Subject: Robot stations for pressing trims

Hello,

We assemble plastic trims in several plants and maintain our own machines. Pressing the trims by hand gives uneven results. We want a three-axis cartesian robot station with its own table, working four trims at a time. We need about 100 stations a year.

The trim is a flat V of 3 mm ABS, 310 mm from tip to tip and 73 mm across. Its arms are 22 mm wide at the tips and 32 mm at the apex. Each trim is pressed along both arms by a narrow tip with 5 to 10 N, then softly at the apex with at least 15 N. Four trims may take 6 s of machine time. A trim that isn't seated must stop the cycle.

Other trims will follow. So each tool needs 380 mm of travel fore and aft, 170 mm across and 75 mm up and down. The head carries 5 kg of tooling and returns to within 0.1 mm. One person changes the part holder in a minute without tools, so it may weigh 8 kg at most.

An operator loads from the front every 20 s, in two shifts, 300 days a year. No hand may be reached by anything that moves. The electrics follow IEC 60204-1. The guides should last five years, and our fitters must be able to change any worn drive part within an hour, with hand tools.

Each place is 1,000 mm wide, 1,200 mm deep and 1,700 mm high, on an uneven floor in a dry hall. The station may weigh 150 kg, and the trims should lie 700 to 850 mm above the floor. There is single-phase 220 V with 850 W to spare, and air at 6 bar in 8 mm tube.

We take it that you have a machine builder's usual shop (turning, milling, grinding, sheet metal, welding, printing, electrical assembly) and suppliers for castings, mouldings, extrusions, coatings, circuit boards and automation parts.

Regards,
Production engineering

---

**What the trims ask of the head**

Four trims, each 73 mm across, lie side by side at a pitch of 100 mm. A tip that starts 6 mm inside one end of a V and finishes 6 mm inside the other travels 298 mm fore and aft and 44 mm across. The apex needs a second, softer tool.

Duty is 16 h x 300 days at one load every 20 s, or 864,000 loads a year. X runs about 0.75 m per load: 650 km a year, 3,240 km in five.

**Keeping pedestals off the front and right side**

| Question | Options | Choice and reason |
|---|---|---|
| Carrying the head | Gantry; moving bed; cantilever | Cantilever. Only 84 mm lie between the part holder's right handle and the table's edge, too little for a second pedestal 110 mm wide. A moving bed needs 370 + 380 = 750 mm of depth, and clamps and sensors would ride on it. |
| Drive | Toothed belt; ball screw | Ball screw. A belt is fast enough, but it must be retensioned in service, and the taught points checked again. |
| Apex press | Pads on the Z bar; own air cylinder | Own cylinder. On one bar, pins and pads would come down together. |
| Operator's hands | Hood; two-hand start | Both. A two-hand start alone would spare the operator a hood that opens and shuts every 20 s, but it leaves hands in reach. The front screen named in the check is that hood. |

X lies on two pedestals along the left edge. Y overhangs the work and Z hangs on Y. The middle of the four pins lies 62 mm outward of Z. At the inner end of Y the tool bar's left end reaches x = 169, just clear of the pedestal plates at 165; with the pins centred on Z it would reach 107 and strike them.

**Guides under an overhung load**

With estimated masses of 9.5 kg for Y, 6 kg for Z with the pad press and 5 kg of tooling, the overhang gives about 57 N m on X. Its rails are 48 mm apart with two blocks each: 57 / 0.048 / 2 = 594 N per block. Weight and forward tilt bring the worst block to about 800 N. The long size 15 block is rated 6.6 kN, so with a load factor of 1.5 it lasts (6.6 / 1.2)³ x 50 = 8,300 km. An outer support isn't needed.

**Three screws, one thrust**

The leads of 20, 10 and 5 mm match motors of 400, 200 and 100 W. Each axis gives the same rated thrust; for X it is 0.9 x 2π x 1.27 N m / 0.02 m = 360 N. Peak is 1,070 N.

| Axis | Force needed | Top speed |
|---|---|---|
| X | under 30 kg x 3 m/s² = 90 N | 1,000 mm/s |
| Y | about 12 kg x 3 m/s² = 36 N | 500 mm/s |
| Z | about 6 kg x 9.81 = 59 N | 250 mm/s |

Stopping sizes the X motor. At peak thrust, a mass under 30 kg stops from full speed within 14 mm: 10 mm between limit sensor and bumper, the rest on the rubber. A 200 W motor would need up to 28 mm. A 5 mm lead on X would stretch the 354 mm return from 0.7 to 1.5 s.

A preloaded angular-contact pair takes the thrust at the motor end; the far bearing floats. The Z screw can be driven backwards by the load, so its motor has a spring-applied brake.

**Pressing without crushing**

Each pin has its own spring of 0.6 N/mm. It presses with about 5 N at rest and 7 N when pushed in 4 mm, so small height errors hardly matter. The pins touch the trims at Z = 75 and work at 79. The lower limit trips at 82, and the pins would go solid at 85.

The 16 mm cylinder gives 201 mm² x 0.4 N/mm² = 80 N at 4 bar, or 20 N on average for each of four foam-faced pads. They stop on the trims after about 67 of 75 mm.

**A part holder for one person**

The base is 10 mm aluminium and the nest plate 10 mm acetal, together with handles about 6.7 kg. All in aluminium it would be about 8.4 kg. It drops over two pins, and four toggle clamps press the base down at its sides. Four light beams pass 1.75 mm over the nest plate; a trim lying on top stands 3 mm proud and breaks its beam.

**Pieces at 100 stations a year**

| Pieces | Material | Process | What it asks of the shape |
|---|---|---|---|
| Frame, pedestals | S235 | Saw, laser, weld, coat | Pedestal plates faced after welding |
| Floor, shelf, side panel, doors | 5052-H32, 1.5 mm | Laser, fold | Cut-back corners |
| Mounting plate, control case | 5052-H32 | Laser; the case is folded | Bare faces for earthing |
| Top plate | 6061-T6, 12 mm | Rout, drill in a jig | Flat plate |
| Module bodies, covers, button boxes | 6063-T6 | Extrude, saw, machine | One constant section |
| Sliders, blocks, brackets, tool bar | 6061-T6 | Mill | Bearing seats open to one side |
| Press pins; bushes | 420 stainless; phosphor bronze | Turn, grind; turn, ream | One ground diameter |
| Spacers | 11SMnPb30 | Turn | Plain rings |
| Chain trays and brackets | 304 | Laser, fold | Straight folds |
| Nest plate | Acetal | Rout | Corners of 3.3 mm radius |

X and Y share one body section, about 106 m a year. Milled from solid, two thirds of each bar would become chips. Rail seats, bearing seat and both ends are milled in one holding, which keeps them square to each other.

A steel top of the same thickness would weigh 68 kg where aluminium weighs 23, and take the station past 150 kg.

**Bought parts, cables and air**

Motors, drives, screws, guides, bearings, couplings, cylinder, chains, clamps and switchgear are bought. The Y and Z leads and two air tubes, ten lines in all, run in a chain on the hidden side of X. Four of them go on through a second chain on Y, beside the head's earth lead. The cylinder's tubes hang in a free loop. Mains gear sits in a closed, vented case under the table, behind a lockable isolator. Beam, carriage and head have earth leads of their own, so a fault current doesn't depend on the guides.

**Assembly and repair**

1. Weld and coat the frame; fit the control gear, then jack the top plate level and shim it. Add sensors, clamps and the part holder.
2. Build each module on the bench: rails, slider, screw with its bearings, end block, motor, sensors, cover.
3. Set X on the pedestals, then the bracket and Y, then Z and the tools. Each module's seat has a round and a diamond pin; the tool bar has slots, which line its pins up with the nests.
4. Lay chains and leads, fit lamp, button boxes and doors, test the stop circuits, teach the path.

A module comes off whole. X and Y share slider, nut block, bearing block, end block and motor housing, so one set of these spares serves both; screws and motors differ. A 4.5 mm hole in the slider lets a needle nozzle grease the nut with the cover on.

**Check against the brief**

The model doesn't have the screens, folding handles, turning catches and lighter table tubes called for below.

- Arm pressure 5 to 10 N: met, 7 N.
- Apex at least 15 N: to be tested. Each pad gets 20 N before cylinder friction, because the cylinder stands over the pads' middle. In line with Z, 50 mm farther in, it would load them unevenly: if only the foam held the bar level, the farthest pad would lose 80 x 50 x 150 / 50,000 = 12 of its 20 N. The cylinder's screw heads are sunk into the pad bar to clear the pads, and the pad sensor sits at the outermost pad.
- Four trims in 6 s: to be tested. Approach 0.3, Z down and up 0.8, tracing at 200 mm/s 1.6, shift 0.3, pads 1.2, return 0.7: 4.9 s.
- Unseated trim stops the cycle: to be tested, also with only one tip out of its nest. That lifts the trim just 2 mm or so at its beam.
- Travel 380 x 170 x 75 mm: missed with the tools down. The axes give 430 x 190 x 85 between the limit sensors. The rear part sensors stand far enough back to leave the pads about 385 mm fore and aft; 60 mm nearer the part holder they would leave 325. But the part holder's handles leave the pins about 115 mm across and the pads about 70. The controller keeps them off handles, clamps, sensors and pedestals. Before release the handles must fold flat below the trims, and flat turning catches replace the toggle clamps, which are too tall for the 20 mm between table and trims. Still to be worked out is how both fit into the 10 mm between the base's upper face and the top of the trims, with the catches still pressing the base down.
- 5 kg of tooling: to be tested as a whole; Z's thrust (59 of 360 N) and X's guides suffice.
- Return within 0.1 mm: to be tested. The tips sag an estimated 0.28 mm under 5 kg at full reach; this repeats and is taught out.
- Part holder: mass met, 6.7 of 8 kg; the one-minute change is to be tested.
- Hands out of reach: missed. X needs an estimated 70 mm, or 0.14 s, to stop. A two-hand start then asks for 1,600 x 0.14 + 250 = 474 mm, and more for the relays' delay, while the tools come within about 170 mm of the buttons. Nor does it protect a bystander. Screens at the front, sides, back and top must be added before use. The front one must slide, allow a start only when shut and stay locked until everything stands still; opening it takes time from the 20 s.
- IEC 60204-1: to be tested for earth continuity, insulation, voltage and stop functions.
- Guides for five years: met on X, the most loaded, at 8,300 km against 3,240; Y and Z, which run less, have still to be worked out from their own loads.
- Drive part changed within an hour: to be tested, first on the X screw. Its bearing block is screwed on from under the body, so to draw the screw out with its nut on, the module must come off the pedestals with all it carries, or be unloaded first.
- Space: met without the screens, about 890 x 1,055 x 1,510 mm with the doors shut; to be checked with them. They have 110, 145 and 190 mm to spare, so only the lower half of the front one can slide up.
- Uneven floor: met, four levelling feet, each of which can raise its corner by 25 mm or lower it by 13.
- Trims 700 to 850 mm up: met, 770 mm.
- 150 kg: missed with the screens. The station weighs an estimated 130 kg. Floor, shelf, side panel and doors, about 1.3 m² of sheet, are aluminium; in steel they would weigh 1.3 x (11.8 - 4.1) = 10 kg more. About 3.9 m² of 3 mm polycarbonate adds 3.9 x 3.6 = 14 kg, which leaves 6 kg for frames and lock. These have still to be laid out, and whatever they weigh above 6 kg must come off the table's tubes.
- 220 V, 850 W: to be tested. At their rated 700 W the motors would leave too little for losses beside the 24 V supply's 120 W, but the forces and speeds above take only 90 + 18 + 15 = 123 W. Losses and peaks have to be measured.
- Air at 6 bar in 8 mm tube: met, regulated to 4 bar.

Two points need care in the shop. The screws' ends clear their caps by only 0.6 mm on X and Y and 0.4 mm on Z, so they must be machined to 0.3 mm in length. Eleven leads plug into the I/O board; a swap can blow a fuse, and the brake's or valve's lead on the lamp's output would bypass the safety relays, so each plug is keyed to its own socket as well as labelled.

design.py (build123d, millimetres) builds the pieces and their assembly, and ends with product, the parts list, where each made piece names the folder of its shop programs. Its other words: bodies: what moves as one, the first standing still; joins: how the copies of a body hold; joints: a tree, each at 0 in the pose drawn; stops: copies that meet at the end of a range; loops: pins that close a linkage; couples: gears, screws, belts and cables; springs: their two ends; cables: drawn only; order: each copy with the way it comes from, and how far; show: about six seconds of the product at work; yearly: how many are made in a year; spec: the ratings, loads, sizes and flows of such a product; drives: what moves each axis; tools: tool points with their payload. Part 1 of 4:

FILE: design.py
"""Cantilever XYZ workstation robot with a four-tool bar, on its welded table."""
import math
from collections import defaultdict
from types import SimpleNamespace as Sizes

from build123d import *


RIGHT, LEFT, BACK, FRONT, UP, DOWN = (1, 0, 0), (-1, 0, 0), (0, 1, 0), (0, -1, 0), (0, 0, 1), (0, 0, -1)

# ---- Metric screws: ISO 4762, ISO 7380, ISO 10642, ISO 4032 ----
PITCH = {2: 0.4, 3: 0.5, 4: 0.7, 5: 0.8, 6: 1, 8: 1.25, 12: 1.75}
CORE = {2: 1.6, 3: 2.5, 4: 3.3, 5: 4.2, 6: 5, 8: 6.8, 12: 10.2}
CLEAR = {2: 2.4, 3: 3.4, 4: 4.5, 5: 5.5, 6: 6.6, 8: 9}
COUNTERBORE = {3: 6, 4: 7.5, 5: 9.5, 6: 11, 8: 15}
THREAD_DEPTH = {3: 8, 4: 10, 5: 13, 6: 15, 8: 20}
CAP_HEAD = {2: (3.8, 1.5), 3: (5.5, 2.5), 4: (7, 3), 5: (8.5, 4), 6: (10, 5), 8: (13, 6)}  # diameter, key
BUTTON_HEAD = {3: (5.7, 1.65, 2), 4: (7.6, 2.2, 2.5), 5: (9.5, 2.75, 3)}  # diameter, height, key
SUNK_HEAD, SUNK_KEY = 2.24, {3: 2, 4: 2.5, 5: 3, 8: 5}
NUT = {4: (7, 3.2), 12: (18, 10.8)}  # across flats, height
SCREW_LENGTHS = (6, 8, 10, 12, 16, 20, 22, 25, 30, 35)
WASHER = (8.4, 16, 1.6)  # ISO 7089 M8
LEAD_IN = 0.5
DOWEL_FIT, JOURNAL_FIT = 0.02, 0.006  # a dowel's hole is reamed under size where it is pressed in, over size where it slips in; journals are k5
DIAMOND_PLAY = 0.03  # the second pin of each pair is a diamond pin; with the hole's 0.02 it takes 0.15 of pitch error
RIVET_NUT = Sizes(d=6, head=6.8, bulb=8, length=9)  # M4, knurled, with a flush head
CLINCH_NUT = Sizes(hole=5.4, d=7.9, h=2, shank=0.9)  # M4

# ---- Table ----
TABLE_W, TABLE_D, TABLE_Z, TOP_T = 800, 900, 750, 12  # height above the floor
TUBE, TUBE_WALL, TUBE_R = 50, 2, 4
PAD, PAD_T, JACK_OFFSET = 34, 10, 12
FOOT_T, SOLE_T, PROP_X = 12, 3, (300, 560)
FRAME_Z = TABLE_Z - TOP_T - PAD_T
LEG_Z, LOW_RAIL_Z = 60, 125
TOP_RAIL_Z, FLOOR_Z = FRAME_Z - TUBE / 2, LOW_RAIL_Z + TUBE / 2
LEG_X, LEG_Y, POST_Y = (TUBE / 2, TABLE_W - TUBE / 2), (TUBE / 2, TABLE_D - TUBE / 2), 565
TAB, TAB_T = 25, 5
SHEET, BEND_R = 1.5, 1.5
FLOOR_W, FLOOR_Y, FLOOR_SCREW_Y = 780, 55, (100, 490)
FLOOR_LIP, FLOOR_LIP_X, FLOOR_LIP_SCREW_X, FLOOR_LIP_SCREW = 20, (160, 735), (190, 350, 520, 680), 12
BEARER, BEARER_WALL, BEARER_Y = 20, 1.5, (65, 290)  # under the floor
SHELF_Z, SHELF_PLAY, REAR_TAB_Z = 392, 1.5, 408
SHELF_Y, SHELF_LIP, SHELF_TAB_Y = (555, 888), 20, 572
SHELF_RAIL_Z, INNER_TAB_X = SHELF_Z - SHEET - TUBE / 2, (TUBE + TAB / 2, TABLE_W - TUBE - TAB / 2)
MOUNT_X, MOUNT_Z, MOUNT_T, MOUNT_SCREW_Z = (10, 740), (105, 535), 5, (260, 430)
MOUNT_Y = POST_Y - TUBE / 2 - MOUNT_T
PANEL_X, PANEL_Y, PANEL_H, PANEL_LIP, PANEL_FIN, PANEL_SCREW_Y = 150, 130, 470, 24, (140, 42), (200, 470)
DOOR_W, DOOR_H, DOOR_T, DOOR_Z, DOOR_OPEN, DOOR_GAP = 343, 520, 15, 414, 110, 3
HINGE_X, HINGE_Y, HINGE_Z, HINGE_H, HINGE_SCREWS, HINGE_LEAF = 52, -5, 165, 42, 13, 28
STOP_BAR = (570, 20, 12)
PANEL_HOLES = [(160, 495), (250, 370)]
CABLE_PORT, CABLE_PORT_D, GROMMET_T = Vector(108, 382, TABLE_Z), 64, 1.5
SLEEVE_D, SLEEVE_WAY = 32, Vector(UP).rotate(Axis.Y, -35)
BULKHEAD_X, BULKHEAD_Y, BULKHEAD_M = (100, 125, 150, 175), 90, 14  # air supply, two exhausts, filter drain
SUPPLY_TUBE, DRAIN_TUBE = 8, 4
AIR_WRAP, SENSOR_WRAP, MOUNT_H, WRAP_TIE_X = 12, 9, 4.5, (220, 400)
CABLE_TIE, HOSE_X, HOSE_Y, HOSE_TIE_Z = (27, 8.6, 3), 66, 34, (450, 590)

# ---- Button boxes ----
BOX_L, BOX_D, BOX_H, BOX_WALL, BOX_CAP, BOX_Z = 154, 70, 55, 3, 2, 744
BOX_X, BOX_SCREW, BOX_PORT = (75, TABLE_W - 75), 50, 5
RAIL_SCREW_X = (BOX_X[0] + BOX_SCREW, BOX_X[1] - BOX_SCREW)
BUTTON_X, BUTTON_Y, BUTTON_HOLE, BUTTON_TRAVEL = (-38, 28), -34, 22.3, 3  # IEC 60947-5-1 panel hole
BOX_PORTS = [(y, z) for y in (-BOX_PORT, 2 * BOX_PORT - BOX_D) for z in (-BOX_PORT, BOX_PORT - BOX_H)]
BOX_PANEL_T, BOX_PANEL_IN, GLAND_Z = 1.5, 2, -30

# ---- Pedestals and beam ----
X_CENTRE, PEDESTAL_Y = 110, (288, 778)
PED_PLATE, PED_BOLT, PED_DOWEL = (110, 120, 10), (43, 44), 6
COLUMN, COLUMN_WALL, COLUMN_H = 60, 4, 196
GUSSET = (26, 60, 8)
BEAM_T, BEAM_Y = 12, (200, 866)
BEAM_Z = TABLE_Z + COLUMN_H + 2 * PED_PLATE[2]
BEAM_EARTH_Y = 560
LEAD_CLIP, LEAD_CLIP_EYE, LEAD_CLIP_Y = 10, 5.5, (380, 515, 666)  # under the beam's right edge, for the home sensor's lead
LIMIT_CLIP_Y, LIMIT_CLIP_Z = (470, 620, 770), 984  # on the left side of X, for its rear limit sensor's lead
ARM_CLIP_X, ARM_CLIP_Y, ARM_LEAD_X = (300, 440), (760, 771), (256, 266)  # under Y, a row for each outer sensor's lead, and where it turns to the junction box
PAD_CLIP_X = (410, 505, 600)  # on the pad bar's rear edge, for its sensor's lead

# ---- Linear modules: x runs from the motor end of the body, y across, z up from its base ----
WIDE = Sizes(  # X and Y
    name="Wide", half=51, wall=47, slot=23, shoulder=53, top=76, cover_half=42, cover_flat=27, cover_edge=72, skirt=59,
    plate=8, boss=24, end=14, end_m=4, end_holes=((46, 6), (46, 33)), cover_screw=(80, 18),
    slider=90, wing=(44, 57), wing_top=79, wing_m=6, wing_x=(-33, 33), wing_dowel=5, flag=54,
    axis=48, motor=60, pilot=50, motor_circle=70, motor_m=5, shaft=(14, 30),  # 60 mm servo flange
    channel=((42, 10),), seat=7, rail_relief=0, deck=30, web=10.5, foot_y=38, foot_m=6, end_dowel=(46, 14.5),
    rails=(-24, 24), guide="Long guide block", guide_length=57, guide_holes=12.5, guides=(-45, 15), tongue=63,  # MLG15, set toward the motor, under the load
    screw=16, nut=28, flange=(48, 40, 10), nut_holes=(38, 45), nut_m=5, nut_block=(38, 60, 68), nut_screws=(13, 24, 35),  # DIN 69051 nut
    block=(38, 86), block_foot=60, block_half=39.5, block_m=5, block_screws=((44, 30), (54, 17)), retainer=(42, 5), retainer_m=4, bumper=(35.5, (37, 49)),
    fixed=(12, 28, 8), floating=(10, 26, 8), circlip=(9.6, 14, 1), locknut=(19, 8), stub=(10, 4), coupling=(32, -20, 20))
SLIM = Sizes(  # Z
    name="Slim", half=40, wall=36, slot=16, shoulder=42, top=60, cover_half=34.5, cover_flat=24, cover_edge=57, skirt=47,
    plate=10, boss=14, end=11.5, end_m=3, end_holes=((36, 5), (36, 27)), cover_screw=(73, 12.5),
    slider=92, wing=(36, 46), wing_top=62, wing_m=4, wing_x=(-35, -12, 12, 35), wing_dowel=4, flag=46,
    axis=40, motor=40, pilot=30, motor_circle=46, motor_m=4, shaft=(8, 25),  # 40 mm servo flange
    channel=((33, 18), (24, 18), (24, 7)), seat=5, rail_relief=0.5, deck=27, web=6, foot_y=30, foot_m=5, end_dowel=(29, 11),
    rails=(0,), guide="Guide block", guide_length=42, guide_holes=10, guides=(-22, 22), tongue=0,  # ML15
    screw=12, nut=22, flange=(42, 25, 8), nut_holes=(32, 30), nut_m=4, nut_block=(30, 50, 53), nut_screws=(9, 20, 30),
    block=(48, 78), block_foot=78, block_half=22, block_m=4, block_screws=((56, 12), (70, 12)), retainer=(32, 4), retainer_m=3, bumper=(17, 25),
    fixed=(8, 22, 7), floating=(6, 17, 6), circlip=(5.7, 9, 0.7), locknut=(14, 6.5), stub=(6, 10), coupling=(20, -10, 22))
COVER_T, END_CAP, PILOT_H, BODY_DOWEL = 3, 3, 3, 4
SPIGOT, NIP_GAP = 1.5, 0.5  # a retainer's spigot clamps the outer rings while its flange stays off the block
NOSE_ARCH, GREASE_WAY = 15, 4.5
T_SLOT = Sizes(mouth=3.4, lip=1.5, width=6, depth=4.5)
GUIDE = Sizes(w=15, h=10, pitch=40, grip=5.5, block=32, high=16, gap=4, holes=12.5)  # size 15 miniature guides, lubricated for life
SLIDER_GRIP = 2.8
BUMPER_D, BUMPER_L, STUD, STOP_POST = 10, 8, 5, 25
SENSOR_SCREW, SENSOR_BASE, FLAG_X, FLAG_T, FLAG_HALF = 3.5, 4, 15, 1, 8.5
PLUG, PLUG_NECK, PLUG_SCREW, SHIELD_SCREW = (20, 16, 12), ((-2, 0, 9), 10), (6.5, 5), (27, 16)
MOTOR_RPM, MOTOR_PEAK, SCREW_EFFICIENCY, AIR_BAR = 3000, 2.97, 0.9, 4

# limits: how far before the bumpers the limit sensors trip. From full speed X stops in 13, the last 3 on its bumpers, Y in 4 and Z in 1; Z's lower limit trips before the pins go solid.
X_AXIS = Sizes(name="X", size=WIDE, length=642, at=576, lead=20, nut=47, watts=400, motor=(62, 28), rail=(61, 580), feet=(140, 260, 380, 500, 630), dowels=((95, -1), (595, -1)),
               posts=(0, 0), sides=(-1, 1), limits=(10, 10))
Y_AXIS = Sizes(name="Y", size=WIDE, length=417, at=348, lead=10, nut=37, watts=200, motor=(50, 28), rail=(76, 340), feet=(21, 100, 154), dowels=((10, 1), (140, -1)),
               posts=(STOP_POST, 0), sides=(-1, -1), limits=(5, 5))
Z_AXIS = Sizes(name="Z", size=SLIM, length=311, at=138, lead=5, nut=27, watts=100, motor=(100, 24), rail=(80, 220), feet=(14, 145, 210), dowels=((60, 1), (180, -1)),
               posts=(0, STOP_POST), sides=(1, -1), limits=(3, 12))
for axis in (X_AXIS, Y_AXIS, Z_AXIS):  # from bumper to bumper: 450, 200 and 100
    reach = BUMPER_L + axis.size.slider / 2
    axis.range = (axis.size.block[1] + axis.posts[0] + reach - axis.at, axis.length - axis.posts[1] - reach - axis.at)

# ---- Where the modules lie, and what joins them ----
YZ_T = 10
X_ORIGIN = Vector(X_CENTRE, 211, BEAM_Z + BEAM_T)
Y_ORIGIN = Vector(106, 776, 1124)
X_FACE = X_ORIGIN + (0, X_AXIS.at, WIDE.wing_top)
Y_FACE = Y_ORIGIN + (Y_AXIS.at, -WIDE.wing_top, 0)
Z_ORIGIN = Vector(Y_FACE.X, Y_FACE.Y - YZ_T, 1200)
Z_FACE = Z_ORIGIN + (0, -SLIM.wing_top, -Z_AXIS.at)
BRACKET_T, BRACKET_X, BRACKET_Y = 12, (-57, 93), (-49, 63)
UPRIGHT_X, UPRIGHT_H, UPRIGHT_SCREW_X, UPRIGHT_Y = (-25, 165), 104, (-14, 43, 70), Y_ORIGIN.Y - X_FACE.Y
UPRIGHT_DOWEL_X, UPRIGHT_EARTH = (-2, 85), [(32, 70), (56, 70)]
RIB, RIB_X, RIB_SCREW_Z, RIB_SCREW_Y = (60, 84, 10), (5, 84), (30, 58), 36
YZ_HALF, YZ_Z, EAR_X, EAR_Z = 47, (-194, 88), -100, (-180, -95)
TONGUE = (30, 70), (-254, -150)  # carries the cylinder
HUB, HUB_SCREW, HUB_ON_EAR, HUB_ON_UPRIGHT = (30, 64, 18), 26, (-80, -137), (118, 52)  # sensor junction boxes
HUB_PORTS, EAR_EARTH = [(x, y) for x in (-7, 7) for y in (-14, 0, 14)], (-54, -112)

# ---- Cable chains: that of X runs on the far side of the beam ----
CHAIN = Sizes(pitch=40, h=22, w=50, wall=4, bar=22, along=5, aside=4, across=15, plate=3)
TRAY_X, TRAY_Y, TRAY_W, TRAY_H, TRAY_T = (152, 533), 766, 57, 30, 1.5
TRAY_Z, TRAY_SCREW_X = Y_ORIGIN.Z + WIDE.half, (190, 496)
X_TRAY_Y, X_TRAY_Z, X_TRAY_W, X_TRAY_SCREW_Y, TRAY_POST = (648, 943), 900, 60, (660, 760, 855), 15
X_TRAY_X = X_CENTRE - WIDE.half - TRAY_POST - X_TRAY_W / 2
X_CHAIN = Sizes(name="X chain", way=BACK, floor=Vector(X_TRAY_X, 658, X_TRAY_Z), fixed=("frame", 1), bend=(*[2] * 6, 45, 90, 135, 180, 180), moving=("X carriage", 1), closes=6)
Y_CHAIN = Sizes(name="chain", way=RIGHT, floor=Vector(217, TRAY_Y, TRAY_Z), fixed=("X carriage", 4), bend=(4.5, 2, 3.5, 45, 90, 135), moving=("Y carriage", 2), closes=4)
for chain in (X_CHAIN, Y_CHAIN):
    chain.angles = [0] * chain.fixed[1] + list(chain.bend) + [180] * chain.moving[1]
    chain.bodies = [chain.fixed[0]] * chain.fixed[1] + [f"{chain.name} link {k + 1}" for k in range(len(chain.bend))] + [chain.moving[0]] * chain.moving[1]
    chain.axis, chain.pins = Vector(UP).cross(Vector(chain.way)), [chain.floor + (0, 0, TRAY_T + CHAIN.h / 2)]
    for angle in chain.angles:
        chain.pins.append(chain.pins[-1] + Vector(chain.way).rotate(Axis((0, 0, 0), chain.axis), -angle) * CHAIN.pitch)
    chain.end = (chain.pins[-1] + chain.pins[-2]) / 2 + (0, 0, CHAIN.h / 2)
ANCHOR_X, ANCHOR_Y = [Y_CHAIN.floor.X + CHAIN.pitch / 2 + k * CHAIN.along for k in (-1, 1)], TRAY_Y + CHAIN.aside
HANGER_W, HANGER_T, HANGER_BACK, HANGER_SCREW = 60, 2, 36, (18, 1203)
X_HANGER_W, X_HANGER_SCREW, HANGER_POST = 28, 6.5, 10
CHAIN_TONGUE, X_CHAIN_TIE, Y_CHAIN_TIE = (8, 10, 1.8), (40, 18, 0), (27, 13, -6.5)  # a tie's width, height and offset
LEAD_TIE, ARCH_TIE, TIE_TAIL = (14.4, 6.4), (21, 6.4), 28

# ---- Tools ----
TOOL_PITCH, TOOLS = 100, range(4)
DROP_HALF, DROP_T, DROP_Z, DROP_SCREW_X = 46, 10, (-135, 46), 36
BAR_H, BAR_T, BAR_Z, BAR_ROW, BAR_SLOT = 42, 10, 956, 10.5, 6
TOOL_X = [366 + k * TOOL_PITCH for k in TOOLS]
BAR_X = (TOOL_X[0] - 13, TOOL_X[-1] + 17)
HOLDER = Sizes(w=26, h=74, t=8, foot=32, pin=20, screw=7.5)
TOOL_Y, HOLDER_Z = Z_FACE.Y - DROP_T - BAR_T - HOLDER.pin, BAR_Z + BAR_H / 2 - HOLDER.h
BUSH = Sizes(bore=7, d=9, flange=13, lip=1.5, press=0.03, sleeve=8.8, reach=21)  # its sleeve reaches down inside the spring; the bore closes by 0.02 when pressed in
PIN = Sizes(stem=6.94, body=10, nose=8, collar=13, travel=10, seat=34, length=58, tip=3, cone=14, groove=(5, 0.75))
SPRING = Sizes(wire=1, outer=12.4, coils=10, free=42)  # 0.6 N/mm: 5 N at rest, 7 N at work
CYLINDER = Sizes(w=64, t=30, h=108, z=871, plate=(62, 25, 8), drop=13, plate_screws=(27, 8), bore=16, rod=8, guide=10, guides=23, stroke=75,  # MGPM16-75
                 screws=(12, (5, 49)), ports=(11, 100), groove=-22, switches=(16, 84))  # the lower switch makes with the pads on the work
REED, CHECK_VALVE = (4, 4, 22), (14, 26, 20)
PAD_BAR, PRESS_PAD, PAD_SCREW = (356, 30, 8), (48, 16, 7), 15
SPONGE_T, SPONGE_SQUEEZE = 8, 0.3  # at 20 N a pad
PAD_X = [Y_FACE.X + (k - 1) * TOOL_PITCH for k in TOOLS]
CYLINDER_X = sum(PAD_X) / len(PAD_X)  # over the pads' middle, so that all four press alike
PAD_Y, PAD_BAR_Z = Y_FACE.Y + CYLINDER.t / 2, CYLINDER.z - CYLINDER.drop - PAD_BAR[2]

# ---- Fixture ----
FIXTURE_AT, FIXTURE_BASE, NEST_PLATE = Vector(469, 358, TABLE_Z), (452, 370, 10), (412, 370, 10)
NEST_X = [-174 + k * TOOL_PITCH for k in TOOLS]
VEE = Sizes(half=155, tip=11, apex=(30, 62), t=3, play=0.3, r=3)
FINGER, FINGER_X, FINGER_DEPTH = (60, 20), 44, 7
VENTS = [(x, k * y) for x, y in ((-8, 118), (33, 118), (12, 38), (63, 38)) for k in (-1, 1)]
SCRIBE_X, SCRIBE = 50, (1.5, 0.3)
NEST_SCREWS = [(x, y) for x in (-188, -94, 0, 94, 188) for y in (-172, 172)] + [(-188, 0), (192, -118), (192, 118)]
LOCATORS, LOCATOR = [(-36, -160), (-36, 160)], Sizes(pin=8, nose=7.88, h=14, d=12, head=16, press=0.04)
HANDLE = Sizes(d=8, x=217, half=65, rise=20, lean=55, r=14, run=10)
CLAMPS, RISER, CLAMP_SCREW = (252, 159), (28, 26, 8), (7.5, 8)
TOGGLE = Sizes(arm=(7, 14), lever=(-2, 12), link=(-12, 8), knee=(-11.5, 18.9), shut=38, spindle=41, tip=20, lean=110)  # set to squeeze the tip by 0.8
STRIP, STRIP_X, STRIP_Y, STRIP_SCREW_X = (460, 20, 15), 457, (76, 700), (-162, -54, 54, 162)  # the beams pass 1.75 over the nest plate; a part that isn't seated stands 3 proud
EYE_X = [338 + k * TOOL_PITCH for k in TOOLS]
EYE_PLATE, EYE, EYE_Y, EYE_SCREW = (22, 32, 3), (30, 8, 7.5), 17, 6
TIE_MOUNTS = [(50, 85, RIGHT), (50, 180, RIGHT), (30, 625, RIGHT), (210, 711.5, BACK)]

# ---- Signal lamp ----
LAMP_POST, LAMP_POST_AT, LAMP_POST_H = 30, Vector(134, 884, TABLE_Z), 524
LAMP_FOOT, LAMP_FOOT_SCREW = (66, 30, 12), 25
LAMP_ARM, LAMP_ARM_T, LAMP_POLE = 62, 6, (22, 150)
LAMP_HEAD = (40, 70)

# ---- Control gear on the mounting plate: across, high, deep ----
CASE_X, CASE_Z, CASE_D, CASE_LIPS, CASE_LAP, CASE_SCREW_Z = (235, 712), (185, 610), 190, (32, 20), 2, (215, 400, 580)
CASE_VENT, CASE_VENT_PITCH, CASE_VENT_Z, HOOD_EARTH = (50, 4), 20, (240, 555), (640, 410)
ENTRY, ENTRY_AT, ENTRY_SCREW, ENTRY_PITCH, ENTRY_WAYS = (124, 52, 10), (95, 576), 55, 12, (8, 3)  # its middle lies so far before the plate, and so high
DRIVE, DRIVE_X, GEAR_Z = (40, 168, 135), (295, 345, 395), 465
DRIVE_SOCKETS = {"command": (0, 62, 14, 24), "mains": (0, 22, 14, 30), "encoder": (0, -22, 12, 20), "motor": (0, -56, 14, 24), "earth": (0, -77, 20, 8)}
CONTROLLER, CONTROLLER_X = (70, 168, 90), 462
BOARD, BOARD_X, BOARD_Z, BOARD_HOLES, BOARD_LIFT = (170, 90, 1.6), 590, 505, [(x, y) for x in (-80, 0, 80) for y in (-40, 40)], 10
BOARD_PLUGS = {"front sensors": (-70, 38), "rear sensors": (-52, 38), "buttons": (-30, 38), "air": (-15, 38), "safety": (18, 38),
               "controller": (-50, -38), "supply": (-15, -38), "lamp": (20, -38), "valve": (40, -38), "brake": (60, -38), "drive": (60, -5)}
DIN_X, DIN_Z, DIN_SCREW_X = (272, 676), 275, (278, 474, 670)  # EN 60715 rail, 35 x 7.5
DIN_GEAR = {"Earth bar": (48, 50, 42, [308]), "Circuit breaker": (36, 84, 72, [357]), "Mains filter": (40, 90, 60, [402]), "Contactor": (45, 78, 84, [451, 498]),
            "Power supply": (40, 125, 112, [551]), "Terminal block": (24, 46, 42, [593]), "Safety relay": (22.5, 100, 110, [622]), "Two-hand relay": (22.5, 100, 110, [650])}
VALVE_AT, PRESSURE_AT, REGULATOR_AT = (205, 470), (205, 405), (205, 320)
EARTH_AT, TOP_EARTH = [(540, 410), (726, 290), (172, 520)], (172, 470)  # from the earth bar, to the frame, to the top plate
ISOLATOR, ISOLATOR_Z, ISOLATOR_SCREW, INLET_X = (80, 110, 60), 615, 45, 22  # outside, on the left middle post
AIR_SCREW = 14


# ---- Features ----
HOLES, FLANGES = [], []  # hole and bend tables of the pieces built


def plane(origin, up=UP, along=None):
    return Plane(origin, x_dir=along or (BACK if abs(Vector(up).X) > 0.5 else RIGHT), z_dir=up)


def at(origin, up=UP, along=None):
    return Location(plane(origin, up, along))


def both(value):
    return (-value, value)


def grid(xs, ys, zs):
    xs, ys, zs = (v if isinstance(v, (list, tuple)) else [v] for v in (xs, ys, zs))
    return [Vector(x, y, z) for x in xs for y in ys for z in zs]


def block(xs, ys, zs, mode=Mode.ADD):
    with Locations(tuple(sum(span) / 2 for span in (xs, ys, zs))):
        Box(*(abs(b - a) for a, b in (xs, ys, zs)), mode=mode)


def pocket(xs, ys, zs):
    block(xs, ys, zs, Mode.SUBTRACT)


def boss(d, length, points=((0, 0, 0),), way=UP, mode=Mode.ADD):
    with Locations(*[at(p, way) for p in points]):
        Cylinder(d / 2, length, align=(Align.CENTER, Align.CENTER, Align.MIN), mode=mode)


def bore(d, depth, points=((0, 0, 0),), way=UP):
    boss(d, depth, points, way, Mode.SUBTRACT)


def holes(d, depth, points, way, through=True, tap=0, ream=False, head=None, mouth=0):
    """Holes from points along way. head: a counterbore's diameter and depth; mouth: a 90 degree countersink's diameter."""
    bore(d, depth, points, way)
    if tap and not through:
        bore(CORE[tap], depth + 2 * PITCH[tap], points, way)
    if ream and not through and d <= 12:  # the drill's point
        with Locations(*[at(Vector(p) + Vector(way) * depth, way) for p in points]):
            Cone(d / 2, 0, 0.3 * d, align=(Align.CENTER, Align.CENTER, Align.MIN), mode=Mode.SUBTRACT)
    if head:
        bore(*head, points, way)
    if mouth:
        with Locations(*[at(p, way) for p in points]):
            Cone(mouth / 2, d / 2, (mouth - d) / 2, align=(Align.CENTER, Align.CENTER, Align.MIN), mode=Mode.SUBTRACT)
    HOLES.extend(Sizes(at=Vector(p), way=Vector(way), d=d, depth=depth, through=through, tap=tap, ream=ream, head=head, mouth=mouth) for p in points)


def tapped(m, points, way, depth=None, through=None):
    holes(m, through or depth or THREAD_DEPTH[m], points, way, bool(through), tap=m)


def counterbored(m, through, points, way, depth=None):
    holes(CLEAR[m], through, points, way, head=(COUNTERBORE[m], depth or sunk(m)))


def countersunk(m, through, points, way):
    holes(CLEAR[m], through, points, way, mouth=SUNK_HEAD * m)


def reamed(d, depth, points, way, through=False):
    """A reamed or bored hole with its lead-in."""
    holes(d, depth, points, way, through, ream=True, mouth=d + 2 * LEAD_IN)


def rivet_nut_holes(tube):
    for points, way in RIVET_NUTS.get(tube, ()):
        holes(RIVET_NUT.d, TUBE_WALL, points, way, mouth=RIVET_NUT.head)


def sunk(m):
    return m + 0.4


def outline(points, on=Plane.XY, rounds=()):
    """A closed sketch. rounds: (radius, corners) pairs."""
    with BuildSketch() as sketch:
        with BuildLine():
            Polyline(*points, close=True)
        make_face()
        for radius, corners in rounds:
            fillet([v for v in sketch.vertices() if any(math.dist((v.X, v.Y), c) < 0.01 for c in corners)], radius)
    return on * sketch.sketch


def prism(points, length, on=Plane.XY, rounds=(), mode=Mode.ADD):
    extrude(outline(points, on, rounds), length, dir=on.z_dir, mode=mode)


def plate(xs, ys, t, r=0, z=0):
    corners = [(xs[0], ys[0]), (xs[1], ys[0]), (xs[1], ys[1]), (xs[0], ys[1])]
    prism(corners, t, Plane.XY.offset(z), [(r, corners)] if r else ())


def slab(size, r=0):
    plate(both(size[0] / 2), both(size[1] / 2), size[2], r)


def slots(length, width, depth, points):
    with BuildSketch(*[Plane(p) for p in points]) as sketch:
        SlotOverall(length, width)
    extrude(sketch.sketch, -depth, mode=Mode.SUBTRACT)


def turned(points, rounds=()):
    """Revolves (radius, z) points about z."""
    revolve(outline(points, Plane.XZ, rounds), Axis.Z)


def hexagon(flats, z, height, mode=Mode.ADD):
    with BuildSketch(Plane.XY.offset(z)) as sketch:
        RegularPolygon(flats / 2, 6, major_radius=False)
    extrude(sketch.sketch, height, mode=mode)


def mirrored(half):
    return list(half) + [(-a, b) for a, b in reversed(half)]


def square_tube(size, wall, r, length):
    with BuildSketch() as sketch:
        RectangleRounded(size, size, r)
        RectangleRounded(size - 2 * wall, size - 2 * wall, r - wall, mode=Mode.SUBTRACT)
    extrude(sketch.sketch, length)


def flange(start, end, t, heights, r=BEND_R):
    """Folds the edge start-end of a sheet on z = 0 up by 90 degrees; the sheet lies left of the edge. heights: outside, at both ends."""
    start, end = Vector(start), Vector(end)
    along, length = (end - start).normalized(), (end - start).length
    out = along.cross(Vector(UP))
    revolve(outline([(0, 0), (length, 0), (length, t), (0, t)], Plane(start, along, out)), Axis(start + (0, 0, r + t), -along), 90)
    prism([(0, r + t), (length, r + t), (length, heights[1]), (0, heights[0])], t, Plane(start + out * r, along, out))
    FLANGES.append(Sizes(start=start, end=end, out=out, r=r))


def circle_of_four(d, angle, x, z):
    """Four points on a circle about a line along x."""
    dy, dz = d / 2 * math.cos(math.radians(angle)), d / 2 * math.sin(math.radians(angle))
    return grid(x, both(dy), (z - dz, z + dz))


# ---- Table: made pieces ----
RIVET_NUTS = {  # in rails that carry nothing, the holes stay open as weld vents
    "Front leg": [(grid(0, -TUBE / 2, [DOOR_Z - LEG_Z + h + s for h in both(HINGE_Z) for s in both(HINGE_SCREWS)] + [TOP_RAIL_Z - LEG_Z]), BACK)],
    "Middle post": [(grid(0, -TUBE / 2, [z - FLOOR_Z for z in MOUNT_SCREW_Z]), BACK), (grid(-TUBE / 2, 0, [ISOLATOR_Z - FLOOR_Z + z for z in both(ISOLATOR_SCREW)]), RIGHT)],
    "Side rail": [(grid(0, -TUBE / 2, [y - TUBE for y in FLOOR_SCREW_Y]), BACK)],
    "Cross rail": [(grid(TUBE / 2, 0, [x - TUBE for x in RAIL_SCREW_X]), LEFT)]}


def frame_tube(name, length):
    with BuildPart() as p:
        square_tube(TUBE, TUBE_WALL, TUBE_R, length)
        rivet_nut_holes(name)
    return p.part


def make_front_leg(): return frame_tube("Front leg", FRAME_Z - LEG_Z)
def make_rear_leg(): return frame_tube("Rear leg", FRAME_Z - LEG_Z)
def make_middle_post(): return frame_tube("Middle post", FRAME_Z - TUBE - FLOOR_Z)
def make_side_rail(): return frame_tube("Side rail", TABLE_D - 2 * TUBE)
def make_cross_rail(): return frame_tube("Cross rail", TABLE_W - 2 * TUBE)


def make_floor_bearer():
    with BuildPart() as p:
        square_tube(BEARER, BEARER_WALL, 2 * BEARER_WALL, TABLE_W - 2 * TUBE)
    return p.part


def make_frame_pad():
    with BuildPart() as p:
        slab((PAD, PAD, PAD_T), 2)
    return p.part


def make_leg_cap(m=8, t=PAD_T):
    with BuildPart() as p:
        slab((TUBE - 1, TUBE - 1, t), TUBE_R)
        tapped(m, grid(0, 0, t), DOWN, through=t)
    return p.part


def make_foot_plate():
    return make_leg_cap(12, FOOT_T)


def make_panel_tab():
    with BuildPart() as p:
        slab((TAB, TAB, TAB_T))
        tapped(5, grid(0, 0, TAB_T), DOWN, through=TAB_T)
    return p.part


def make_cabinet_floor():
    """It lies on the side rails and the bearers; its lip is screwed to the mounting plate."""
    rear, (left, right) = MOUNT_Y - SHEET - BEND_R, [x - TABLE_W / 2 for x in FLOOR_LIP_X]
    with BuildPart() as p:
        plate(both(FLOOR_W / 2), (FLOOR_Y, rear), SHEET, 3)
        flange((right, rear), (left, rear), SHEET, (FLOOR_LIP, FLOOR_LIP))
        bore(CLEAR[5], SHEET, grid([x - TABLE_W / 2 for x in FLOOR_LIP_SCREW_X], MOUNT_Y, FLOOR_LIP_SCREW), FRONT)
        bore(CLEAR[4], SHEET, grid([x - TABLE_W / 2 for x in LEG_X], FLOOR_SCREW_Y, 0) + grid(PANEL_X - PANEL_LIP / 2 - TABLE_W / 2, PANEL_SCREW_Y, 0))
        bore(BULKHEAD_M + 0.5, SHEET, grid([x - TABLE_W / 2 for x in BULKHEAD_X], BULKHEAD_Y, 0))
    return p.part


def make_shelf():
    """It lies between the uprights, with play at both ends, on the rear rail and two welded tabs. Drawn upside down, y toward the front."""
    half, front = TABLE_W / 2 - TUBE - SHELF_PLAY, -SHELF_Y[0] - SHEET - BEND_R
    with BuildPart() as p:
        plate(both(half), (-SHELF_Y[1], front), SHEET, 2)
        flange((half - 2, front), (2 - half, front), SHEET, (SHELF_LIP, SHELF_LIP))
        bore(CLEAR[6], SHEET, grid([x - TABLE_W / 2 for x in INNER_TAB_X], -SHELF_TAB_Y, 0))
        bore(CLEAR[5], SHEET, grid([x - TABLE_W / 2 for x in RAIL_SCREW_X], -LEG_Y[1], 0))
    return p.part


def make_side_panel():
    """x runs forward from the mounting plate, y up; the tapered front flange stiffens it."""
    depth, edge = MOUNT_Y - PANEL_Y, SHEET + BEND_R
    with BuildPart() as p:
        plate((edge, depth - edge), (2 * edge, PANEL_H), SHEET)
        plate((2 * edge, depth - 2 * edge), (edge, 2 * edge), SHEET)
        flange((edge, PANEL_H), (edge, 2 * edge), SHEET, (PANEL_LIP, PANEL_LIP))
        flange((2 * edge, edge), (depth - 2 * edge, edge), SHEET, (PANEL_LIP, PANEL_LIP))
        flange((depth - edge, 2 * edge), (depth - edge, PANEL_H), SHEET, PANEL_FIN)
        bore(CLEAR[5], SHEET, grid(0, [z - FLOOR_Z - SHEET for z in MOUNT_SCREW_Z], PANEL_LIP / 2), RIGHT)
        bore(CLEAR[4], SHEET, grid([MOUNT_Y - y for y in PANEL_SCREW_Y], 0, PANEL_LIP / 2), BACK)
        bore(CLEAR[6], SHEET, [(MOUNT_Y - y, z - FLOOR_Z - SHEET) for y, z in PANEL_HOLES])
    return p.part


def make_door():
    edge = SHEET + BEND_R
    x, y = DOOR_W / 2 - edge, DOOR_H / 2 - edge
    with BuildPart() as p:
        plate(both(x), both(y - edge), SHEET)
        plate(both(x - edge), both(y), SHEET)
        for k in both(1):
            flange((k * (x - edge), k * y), (-k * (x - edge), k * y), SHEET, (DOOR_T, DOOR_T))
        for k in both(1):
            flange((k * x, -k * (y - edge)), (k * x, k * (y - edge)), SHEET, (DOOR_T, DOOR_T))
        bore(CLEAR[4], SHEET, grid(HINGE_LEAF - DOOR_GAP - DOOR_W / 2, [h + s for h in both(HINGE_Z) for s in both(HINGE_SCREWS)], 0))
        bore(25, SHEET, grid(DOOR_W / 2 - 35, 0, 0))  # finger pull
    return p.part


def make_door_stop():
    with BuildPart() as p:
        slab(STOP_BAR)
        holes(CLEAR[4], STOP_BAR[2], grid([x - TABLE_W / 2 for x in RAIL_SCREW_X], 0, STOP_BAR[2]), DOWN)
    return p.part


def gear_screws():
    ears = [(x, GEAR_Z + z) for x in (*DRIVE_X, CONTROLLER_X) for z in both(DRIVE[1] / 2 + 7)]
    return ears, [(x + dx, z) for x, z in (VALVE_AT, PRESSURE_AT, REGULATOR_AT) for dx in both(AIR_SCREW)]


def mount_screws():
    return [(x, LOW_RAIL_Z) for x in RAIL_SCREW_X] + [(LEG_X[0], z) for z in MOUNT_SCREW_Z]


def case_screws(lip):
    """Through the walls' rear (0) or front (1) lips."""
    inset = CASE_LIPS[lip] - 8
    return [(x, z) for x in (CASE_X[0] + inset, CASE_X[1] - inset) for z in CASE_SCREW_Z]


def make_mounting_plate():
    with BuildPart() as p:
        (left, right), (low, high) = MOUNT_X, MOUNT_Z
        corners = [(TUBE + 5, low), (right, low), (right, high), (CASE_X[1], high), (CASE_X[1], CASE_Z[1]), (CASE_X[0], CASE_Z[1]), (CASE_X[0], high), (left, high),
                   (left, FLOOR_Z + 5), (TUBE + 5, FLOOR_Z + 5)]
        prism(corners, MOUNT_T, rounds=[(12, [c for c in corners if c[0] not in CASE_X]), (2, [c for c in corners if c[0] in CASE_X])])
        bore(CLEAR[5], MOUNT_T, mount_screws())
        spots = sum(gear_screws(), []) + [(x, DIN_Z) for x in DIN_SCREW_X] + [(PANEL_X - PANEL_LIP / 2, z) for z in MOUNT_SCREW_Z] + EARTH_AT
        spots += case_screws(0) + [(x, FLOOR_Z + FLOOR_LIP_SCREW) for x in FLOOR_LIP_SCREW_X]
        tapped(4, [(x, z, MOUNT_T) for x, z in spots], DOWN, through=MOUNT_T)
        tapped(3, [(BOARD_X + x, BOARD_Z + z, MOUNT_T) for x, z in BOARD_HOLES], DOWN, through=MOUNT_T)
    return p.part


def entry_ways():
    return [((i - (ENTRY_WAYS[0] - 1) / 2) * ENTRY_PITCH, (j - (ENTRY_WAYS[1] - 1) / 2) * ENTRY_PITCH) for i in range(ENTRY_WAYS[0]) for j in range(ENTRY_WAYS[1])]


def make_case_wall(side=1):
    """End wall of the control case: x runs forward from the mounting plate, y up on the right wall and down on the left one, which has the cable entry."""
    edge, depth = SHEET + BEND_R, CASE_D - SHEET
    low, high = sorted((side * (CASE_Z[0] + edge), side * (CASE_Z[1] - edge)))
    with BuildPart() as p:
        plate((edge, depth - edge), (low, high), SHEET)
        flange((edge, high), (edge, low), SHEET, (CASE_LIPS[0], CASE_LIPS[0]))
        flange((depth - edge, low), (depth - edge, high), SHEET, (CASE_LIPS[1], CASE_LIPS[1]))
        for d, x, lip, way in ((CLEAR[4], 0, CASE_LIPS[0], RIGHT), (CLINCH_NUT.hole, depth, CASE_LIPS[1], LEFT)):
            bore(d, SHEET, grid(x, [side * z for z in CASE_SCREW_Z], lip - 8), way)
        if side < 0:
            x, y = ENTRY_AT[0], -ENTRY_AT[1]
            pocket([x + dx for dx in both(ENTRY_WAYS[0] * ENTRY_PITCH / 2)], [y + dy for dy in both(ENTRY_WAYS[1] * ENTRY_PITCH / 2)], (0, SHEET))
            bore(CLINCH_NUT.hole, SHEET, grid([x + dx for dx in both(ENTRY_SCREW)], y, 0))
    return p.part


def make_entry_wall():
    return make_case_wall(-1)


def make_case_hood():
    """Front, top and bottom of the control case, lying on its front: x across, y down. It takes a key to open, and its vents keep a finger out."""
    edge, left, right = SHEET + BEND_R, CASE_X[0] - CASE_LAP, CASE_X[1] + CASE_LAP
    top, bottom, leg = edge - CASE_Z[1], -edge - CASE_Z[0], CASE_D - 0.5
    with BuildPart() as p:
        plate((left, right), (top, bottom), SHEET)
        flange((left, top), (right, top), SHEET, (leg, leg))
        flange((right, bottom), (left, bottom), SHEET, (leg, leg))
        with BuildSketch() as vents:
            with Locations(*[(sum(CASE_X) / 2, -z) for z in CASE_VENT_Z]):
                with GridLocations(CASE_VENT_PITCH, 0, (right - left) // CASE_VENT_PITCH - 5, 1):
                    SlotOverall(*CASE_VENT, rotation=90)
        extrude(vents.sketch, SHEET, mode=Mode.SUBTRACT)
        bore(CLEAR[5], SHEET, [(x, -z) for x, z in case_screws(1)])
        bore(CLEAR[4], SHEET, [(HOOD_EARTH[0], -HOOD_EARTH[1])])
    return p.part


def clamp_screws(z):
    return grid(both(CLAMP_SCREW[0]), both(CLAMP_SCREW[1]), z)


def pedestal_bolts(z):
    return grid([X_CENTRE + x for x in both(PED_BOLT[0])], [y + dy for y in PEDESTAL_Y for dy in both(PED_BOLT[1])], z)


def make_top_plate():
    middle = Vector(FIXTURE_AT.X, FIXTURE_AT.Y, TOP_T)
    with BuildPart() as p:
        plate((0, TABLE_W), (0, TABLE_D), TOP_T, 5)
        bore(CABLE_PORT_D, TOP_T, grid(CABLE_PORT.X, CABLE_PORT.Y, 0))
        counterbored(8, TOP_T, grid(LEG_X, LEG_Y, TOP_T), DOWN, 7)
        tapped(5, grid([x + dx for x in LEG_X for dx in both(JACK_OFFSET)], LEG_Y, TOP_T), DOWN, through=TOP_T)  # for jacking it level
        tapped(8, pedestal_bolts(TOP_T), DOWN, through=TOP_T)
        reamed(PED_DOWEL - DOWEL_FIT, TOP_T, grid([X_CENTRE + x for x in both(PED_BOLT[0])], PEDESTAL_Y, TOP_T), DOWN, True)
        reamed(LOCATOR.pin, TOP_T, [middle + spot for spot in LOCATORS], DOWN, True)
        tapped(4, [middle + c + s for c in grid(both(CLAMPS[0]), both(CLAMPS[1]), 0) for s in clamp_screws(0)], DOWN, through=TOP_T)
        tapped(4, grid([STRIP_X + x for x in STRIP_SCREW_X], STRIP_Y, TOP_T), DOWN, through=TOP_T)
        tapped(6, grid([LAMP_POST_AT.X + x for x in both(LAMP_FOOT_SCREW)], LAMP_POST_AT.Y, TOP_T), DOWN, through=TOP_T)
        tapped(4, [TOP_EARTH], UP, 7)
    return p.part


def make_button_box():
    """Extrusion, open to the front, with grooves for its panel; origin at the middle of its upper rear edge."""
    lip, port = BOX_PANEL_IN - BOX_D, 2 * BOX_PORT - 1
    upper = [(0, 0), (-BOX_D, 0), (-BOX_D, -5), (lip, -5), (lip, -2), (lip + 2, -2), (lip + 2, -port), (lip + 12, -port), (lip + 12, -BOX_WALL),
             (-port, -BOX_WALL), (-port, -port), (-BOX_WALL, -port)]
    with BuildPart() as p:
        prism(upper + [(y, -BOX_H - z) for y, z in reversed(upper)], BOX_L, Plane.YZ.offset(-BOX_L / 2), [(3, [(-BOX_D, 0), (-BOX_D, -BOX_H)])])
        bore(BUTTON_HOLE, BOX_WALL, grid(BUTTON_X, BUTTON_Y, 0), DOWN)
        holes(CLEAR[4], BOX_WALL, grid(both(BOX_SCREW), 0, TOP_RAIL_Z - BOX_Z), FRONT)
        for k in both(1):
            tapped(3, [(k * BOX_L / 2, y, z) for y, z in BOX_PORTS], (-k, 0, 0))
    return p.part


def make_box_cap(gland=False):
    corners = [(0, 0), (-BOX_D, 0), (-BOX_D, -BOX_H), (0, -BOX_H)]
    with BuildPart() as p:
        prism(corners, BOX_CAP, rounds=[(3, corners[1:3])])
        bore(CLEAR[3], BOX_CAP, BOX_PORTS)
        if gland:
            bore(16.3, BOX_CAP, [(BUTTON_Y, GLAND_Z)])
    return p.part


def make_gland_cap():
    return make_box_cap(True)


def make_box_panel():
    with BuildPart() as p:
        slab((BOX_L - 0.4, BOX_H - 4.4, BOX_PANEL_T))
    return p.part


# ---- Pedestals and beam ----
def make_pedestal_plate():
    t = PED_PLATE[2]
    with BuildPart() as p:
        slab(PED_PLATE, 3)
        holes(CLEAR[8], t, grid(both(PED_BOLT[0]), both(PED_BOLT[1]), 0) + grid(0, 0, 0), UP)  # the middle one vents the column
        reamed(PED_DOWEL + DOWEL_FIT, t, grid(both(PED_BOLT[0]), 0, 0), UP, True)
    return p.part


def make_pedestal_column():
    with BuildPart() as p:
        square_tube(COLUMN, COLUMN_WALL, COLUMN_WALL + 2, COLUMN_H)
    return p.part


def make_gusset():
    w, h, t = GUSSET
    with BuildPart() as p:
        prism([(5, 0), (w, 0), (w, 3), (3, h), (0, h), (0, 5)], t)
    return p.part


def make_beam():
    with BuildPart() as p:
        plate(both(WIDE.half), BEAM_Y, BEAM_T)
        tapped(8, [b - (X_CENTRE, 0, 0) for b in pedestal_bolts(0)], UP, through=BEAM_T)
        counterbored(WIDE.foot_m, BEAM_T, grid(both(WIDE.foot_y), [X_ORIGIN.Y + x for x in X_AXIS.feet], 0), UP)
        reamed(PED_DOWEL - DOWEL_FIT, BEAM_T, grid(-PED_BOLT[0], PEDESTAL_Y, 0), UP, True)
        reamed(WIDE.wing_dowel + DOWEL_FIT, BEAM_T, [(-spot.Y, X_ORIGIN.Y + spot.X, BEAM_T) for spot in body_dowels(X_AXIS)], DOWN, True)
        tapped(4, grid(-WIDE.half, (BEAM_EARTH_Y, *X_TRAY_SCREW_Y), BEAM_T / 2), RIGHT)
    return p.part


# ---- Linear modules ----
def rail_holes(a):
    start, length = a.rail
    count = (length - 10) // GUIDE.pitch + 1
    return [start + length / 2 + (k - (count - 1) / 2) * GUIDE.pitch for k in range(count)]


def end_screws(s, x):
    return [Vector(x, k * y, z) for y, z in s.end_holes for k in both(1)]


def end_dowels(s, x):
    return grid(x, both(s.end_dowel[0]), s.end_dowel[1])


def body_dowels(a):
    return [Vector(x, k * a.size.foot_y, 0) for x, k in a.dowels]


def block_screws(s, z):
    return [Vector(x, k * y, z) for x, y in s.block_screws for k in both(1)]


def retainer_screws(s, x):
    step = s.retainer[0] / 2 - 1.5 * s.retainer_m
    return grid(x, both(step), (s.axis - step, s.axis + step))


def bumpers(s, x):
    return grid(x, both(s.bumper[0]), s.bumper[1])


def slider_screws(s, z):
    return grid([x + dx for x in s.guides for dx in both(s.guide_holes)], [y + dy for y in s.rails for dy in both(GUIDE.holes)], z)


def web_faces(s):
    outer = s.channel[0][0] - 1
    return outer - s.web, outer


def grease_line(s):
    """Where the nut's nipple lies, from the slider's middle: in the nut's flange, level with the gap under the cover."""
    return -(s.nut_block[0] + s.flange[2]) / 2, (s.wall + s.skirt) / 2


def nut_block_screws(s, z):
    return grid(both(s.nut_screws[0]), both(s.nut_screws[1]), z)


def cover_screws(a):
    s = a.size
    return grid((s.cover_screw[0], a.length + (s.end - END_CAP) / 2), both(s.cover_screw[1]), s.top)


def wing_rows(s):
    return both(sum(s.wing) / 2)


def end_outline(s, proud=0):
    return mirrored([(s.half, 0), (s.half, s.shoulder), (s.cover_half + 1, s.cover_edge + proud), (max(s.cover_flat, s.motor / 2) + 1, s.top + proud)])


def module_body(a, tray_screws=()):
    """Extruded channel with a sensor slot in each side; both ends and the seats of rails and bearing block are milled in one holding."""
    s, t = a.size, T_SLOT
    inner, floor = s.channel[0][0], s.channel[-1][1]
    groove = [(s.half, t.mouth / 2), (s.half - t.lip, t.mouth / 2), (s.half - t.lip, t.width / 2), (s.half - t.depth, t.width / 2)]
    side = [(y, s.slot - z) for y, z in groove] + [(y, s.slot + z) for y, z in reversed(groove)]
    with BuildPart() as p:
        prism(mirrored([(s.half, 0), *side, (s.half, s.wall), (inner, s.wall), *s.channel]), a.length, Plane.YZ)
        x0, x1, y0, y1 = s.block[0] - 8, s.block_foot + 4, s.block_half + 0.05, s.rails[-1] + GUIDE.w / 2 + 0.02  # each rail lies against one shoulder, at y1
        flank = lambda y: [(x0, y0), (x1, y0), (x1 + y0 - y, y), (a.length, y)]
        seats = flank(y1) + [(x, -y) for x, y in reversed(flank(y1 + s.rail_relief))]
        prism(seats, floor - s.seat, Plane.XY.offset(s.seat), [(6.5, [c for c in seats if abs(c[1]) == y0])], Mode.SUBTRACT)
        tapped(3, grid(rail_holes(a), s.rails, s.seat), DOWN, through=s.seat)
        countersunk(s.block_m, s.seat, block_screws(s, 0), UP)
        tapped(s.foot_m, grid(a.feet, both(s.foot_y), 0), UP, through=floor if s is WIDE else None)
        reamed(s.wing_dowel - DOWEL_FIT, 6, body_dowels(a), UP)
        for x, way in ((0, RIGHT), (a.length, LEFT)):
            tapped(s.end_m, end_screws(s, x), way)
        reamed(BODY_DOWEL - DOWEL_FIT, 6, end_dowels(s, 0), RIGHT)
        if tray_screws:
            tapped(4, grid([x - Y_ORIGIN.X for x in tray_screws], s.half, Y_ORIGIN.Y - ANCHOR_Y), FRONT)
    return p.part


def module_cover(a):
    s = a.size
    line = [(s.cover_flat - 1, s.top), (s.cover_flat - 1, s.top - 0.5), (s.cover_flat - 2.5, s.top - 0.5), (s.cover_flat - 2.5, s.top)]
    outer = [(s.cover_half, s.skirt), (s.cover_half, s.cover_edge), (s.cover_flat, s.top), *line]
    inner = [(s.cover_half - 2, s.skirt), (s.cover_half - 2, s.cover_edge - 2), (s.cover_flat + 2, s.top - COVER_T)]
    with BuildPart() as p:
        prism(mirrored(outer) + mirrored(inner)[::-1], a.length + s.end - END_CAP - 0.6, Plane.YZ.offset(0.3))
        countersunk(3, COVER_T, cover_screws(a), DOWN)
    return p.part

def motor_housing(s):
    face = -s.plate - s.boss
    with BuildPart() as p:
        prism(end_outline(s, s.axis + s.motor / 2 - s.top), s.plate, Plane.YZ.offset(-s.plate))
        square = mirrored([(s.motor / 2, s.axis - s.motor / 2), (s.motor / 2, s.axis + s.motor / 2)])
        prism(square, s.boss, Plane.YZ.offset(face), [(2, square)])
        bore(s.coupling[0] + 5, -face, grid(face, 0, s.axis), RIGHT)
        reamed(s.pilot, PILOT_H + 1, grid(face, 0, s.axis), RIGHT)
        tapped(s.motor_m, circle_of_four(s.motor_circle, 45, face, s.axis), RIGHT)
        counterbored(s.end_m, s.plate, end_screws(s, -s.plate), RIGHT)
        reamed(BODY_DOWEL + DOWEL_FIT, s.plate, end_dowels(s, 0), LEFT, True)
    return p.part


def end_block(s):
    """It finds its place on the floating bearing: its screws are tightened with the slider run up to it."""
    root, t = s.cover_half - 2.5, s.end - END_CAP
    with BuildPart() as p:
        under_cover = mirrored([(s.half, 0), (s.half, s.shoulder), (root, s.shoulder), (root, s.cover_edge - 2.5), (s.cover_flat - 1, s.top - COVER_T)])
        prism(under_cover, t, Plane.YZ, [(4.5, [(y, s.shoulder) for y in both(root)])])
        reamed(s.floating[1], s.floating[2] + 0.5, grid(0, 0, s.axis), RIGHT)  # the bearing floats by 0.5
        bore(s.floating[1] - 4, t, grid(0, 0, s.axis), RIGHT)
        holes(CLEAR[s.end_m], t, end_screws(s, 0), RIGHT)
        tapped(4, bumpers(s, 0), RIGHT, through=t)
        tapped(3, grid(t / 2, both(s.cover_screw[1]), s.top - COVER_T), DOWN)
    return p.part


def end_cap(s):
    with BuildPart() as p:
        prism(end_outline(s), END_CAP)
        countersunk(s.end_m, END_CAP, [(spot.Y, spot.Z, END_CAP) for spot in end_screws(s, 0)], DOWN)
    return p.part


def bearing_block(s):
    """On X and Y its nose carries bumpers and cover over the guide blocks."""
    (x0, x1), half, top = s.block, s.block_half, s.top - COVER_T
    crown = [(half, s.cover_edge - 2.5), (s.cover_flat - 1, top)] if s is WIDE else [(half, top)]
    with BuildPart() as p:
        prism(mirrored([(half, s.seat), *crown]), x1 - x0, Plane.YZ.offset(x0))
        if s.block_foot < x1:
            pocket((s.block_foot, x1), both(half), (s.seat, s.deck + 1))
            arch = mirrored([(NOSE_ARCH, s.deck), (NOSE_ARCH, s.axis + NOSE_ARCH)])
            prism(arch, x1 - s.block_foot, Plane.YZ.offset(s.block_foot), [(8.5, arch[1:3])], Mode.SUBTRACT)
        bore(s.fixed[1] - 5, x1 - x0, grid(x0, 0, s.axis), RIGHT)
        reamed(s.fixed[1], SPIGOT + 2 * s.fixed[2], grid(x0, 0, s.axis), RIGHT)
        tapped(s.retainer_m, retainer_screws(s, x0), RIGHT)
        tapped(4, bumpers(s, x1), LEFT, STUD + 2)
        tapped(s.block_m, block_screws(s, s.seat), UP, 2 * s.block_m + 1)
        tapped(3, grid(s.cover_screw[0], both(s.cover_screw[1]), s.top - COVER_T), DOWN)
    return p.part


def retainer(s):
    size, t = s.retainer
    back = -NIP_GAP - t
    square = mirrored([(size / 2, s.axis - size / 2), (size / 2, s.axis + size / 2)])
    with BuildPart() as p:
        prism(square, t, Plane.YZ.offset(back), [(3, square)])
        boss(s.fixed[1] - 0.3, NIP_GAP + SPIGOT, grid(-NIP_GAP, 0, s.axis), RIGHT)
        bore(s.fixed[1] - 5, SPIGOT - back, grid(back, 0, s.axis), RIGHT)
        holes(CLEAR[s.retainer_m], t, retainer_screws(s, back), RIGHT)
    return p.part


def slider(s):
    """Its two wings reach out through the gaps between body and cover."""
    low, (inside, web), arm = s.seat + GUIDE.high, web_faces(s), (s.wall + 2, s.skirt - 2)
    half = [(web, low), (web, arm[0]), (s.wing[1], arm[0]), (s.wing[1], s.wing_top), (s.wing[0], s.wing_top), (s.wing[0], arm[1]), (inside, arm[1]), (inside, s.deck)]
    with BuildPart() as p:
        prism(mirrored(half), s.slider, Plane.YZ.offset(-s.slider / 2))
        if s.tongue:  # out to the leading guide blocks, with room for the nut's flange
            block((-s.tongue, 0), both(web), (low, s.deck))
            corners = [(-s.tongue, -26), (-18, -26), (-18, 26), (-s.tongue, 26)]
            prism(corners, 2.5, Plane.XY.offset(s.deck - 2.5), [(8.5, corners[1:3])], Mode.SUBTRACT)
        for spot in slider_screws(s, 0):
            top = arm[1] if abs(spot.Y) > inside and abs(spot.X) < s.slider / 2 else s.deck
            counterbored(3, top - low, [spot + (0, 0, top)], DOWN, top - low - SLIDER_GRIP)
        x, z = grease_line(s)
        holes(GREASE_WAY, s.wing[1] - inside, grid(x, -s.wing[1], z), BACK)  # a needle nozzle greases the nut through this, with the cover on
        tapped(4, nut_block_screws(s, low), UP, through=s.deck - low)
        tapped(s.wing_m, grid(s.wing_x, wing_rows(s), s.wing_top), DOWN)
        reamed(s.wing_dowel - DOWEL_FIT, 6, grid(0, wing_rows(s), s.wing_top), DOWN)
        for k in both(1):
            tapped(3, grid([FLAG_X + x for x in both(SENSOR_SCREW)], k * s.wing[1], s.flag), (0, -k, 0), 6)
    return p.part


def nut_block(s):
    length, width, top = s.nut_block
    with BuildPart() as p:
        block(both(length / 2), both(width / 2), (s.deck, top))
        reamed(s.nut, length, grid(-length / 2, 0, s.axis), RIGHT, True)
        tapped(s.nut_m, circle_of_four(*s.nut_holes, -length / 2, s.axis), RIGHT)
        counterbored(4, top - s.deck, nut_block_screws(s, top), DOWN, top - nut_screw_seat(s))
    return p.part


def nut_screw_seat(s):
    return s.seat + GUIDE.high + 0.5 + s.nut_screws[2]


def bearing_face(s):
    return s.block[0] + SPIGOT


def locknut_seat(s):
    return s.block[0] - NIP_GAP - s.retainer[1] - 1


def spacer(s):
    length = bearing_face(s) - locknut_seat(s)
    with BuildPart() as p:
        boss(s.screw, length)
        bore(s.fixed[0] + 0.1, length)
    return p.part


def make_x_body(): return module_body(X_AXIS)
def make_y_body(): return module_body(Y_AXIS, (*TRAY_SCREW_X, *ANCHOR_X))
def make_z_body(): return module_body(Z_AXIS)
def make_x_cover(): return module_cover(X_AXIS)
def make_y_cover(): return module_cover(Y_AXIS)
def make_z_cover(): return module_cover(Z_AXIS)
def make_wide_motor_housing(): return motor_housing(WIDE)
def make_slim_motor_housing(): return motor_housing(SLIM)
def make_wide_end_block(): return end_block(WIDE)
def make_slim_end_block(): return end_block(SLIM)
def make_wide_end_cap(): return end_cap(WIDE)
def make_slim_end_cap(): return end_cap(SLIM)
def make_wide_bearing_block(): return bearing_block(WIDE)
def make_slim_bearing_block(): return bearing_block(SLIM)
def make_wide_retainer(): return retainer(WIDE)
def make_slim_retainer(): return retainer(SLIM)
def make_wide_slider(): return slider(WIDE)
def make_slim_slider(): return slider(SLIM)
def make_wide_nut_block(): return nut_block(WIDE)
def make_slim_nut_block(): return nut_block(SLIM)
def make_wide_spacer(): return spacer(WIDE)
def make_slim_spacer(): return spacer(SLIM)


def make_sensor_flag():
    with BuildPart() as p:
        plate(both(FLAG_HALF), (-17, 5), FLAG_T, 1)  # wide enough to keep a limit dark all the way into the bumpers
        bore(CLEAR[3], FLAG_T, grid(both(SENSOR_SCREW), 0, 0))
    return p.part


# ---- X-Y bracket, about the middle of the X slider's face ----
def bracket_base_screws(z):
    return grid(UPRIGHT_SCREW_X, UPRIGHT_Y + BRACKET_T / 2, z), grid(RIB_X, UPRIGHT_Y + BRACKET_T + RIB_SCREW_Y, z)


def upright_dowels(y, z):
    return grid(UPRIGHT_DOWEL_X, y + BRACKET_T / 2, z)


def hanger_posts():
    return grid(BRACKET_X[0], [X_CHAIN.end.Y - X_FACE.Y + y for y in both(X_HANGER_SCREW)], BRACKET_T / 2)


def make_bracket_base():
    with BuildPart() as p:
        plate(BRACKET_X, BRACKET_Y, BRACKET_T, 2)
        counterbored(WIDE.wing_m, BRACKET_T, grid(wing_rows(WIDE), WIDE.wing_x, BRACKET_T), DOWN)
        reamed(WIDE.wing_dowel + DOWEL_FIT, BRACKET_T, grid(wing_rows(WIDE), 0, 0), UP, True)
        for m, spots in zip((6, 5), bracket_base_screws(0)):
            counterbored(m, BRACKET_T, spots, UP)
        reamed(WIDE.wing_dowel + DOWEL_FIT, BRACKET_T, upright_dowels(UPRIGHT_Y, BRACKET_T), DOWN, True)
        tapped(4, hanger_posts(), RIGHT, STUD + 2)
    return p.part
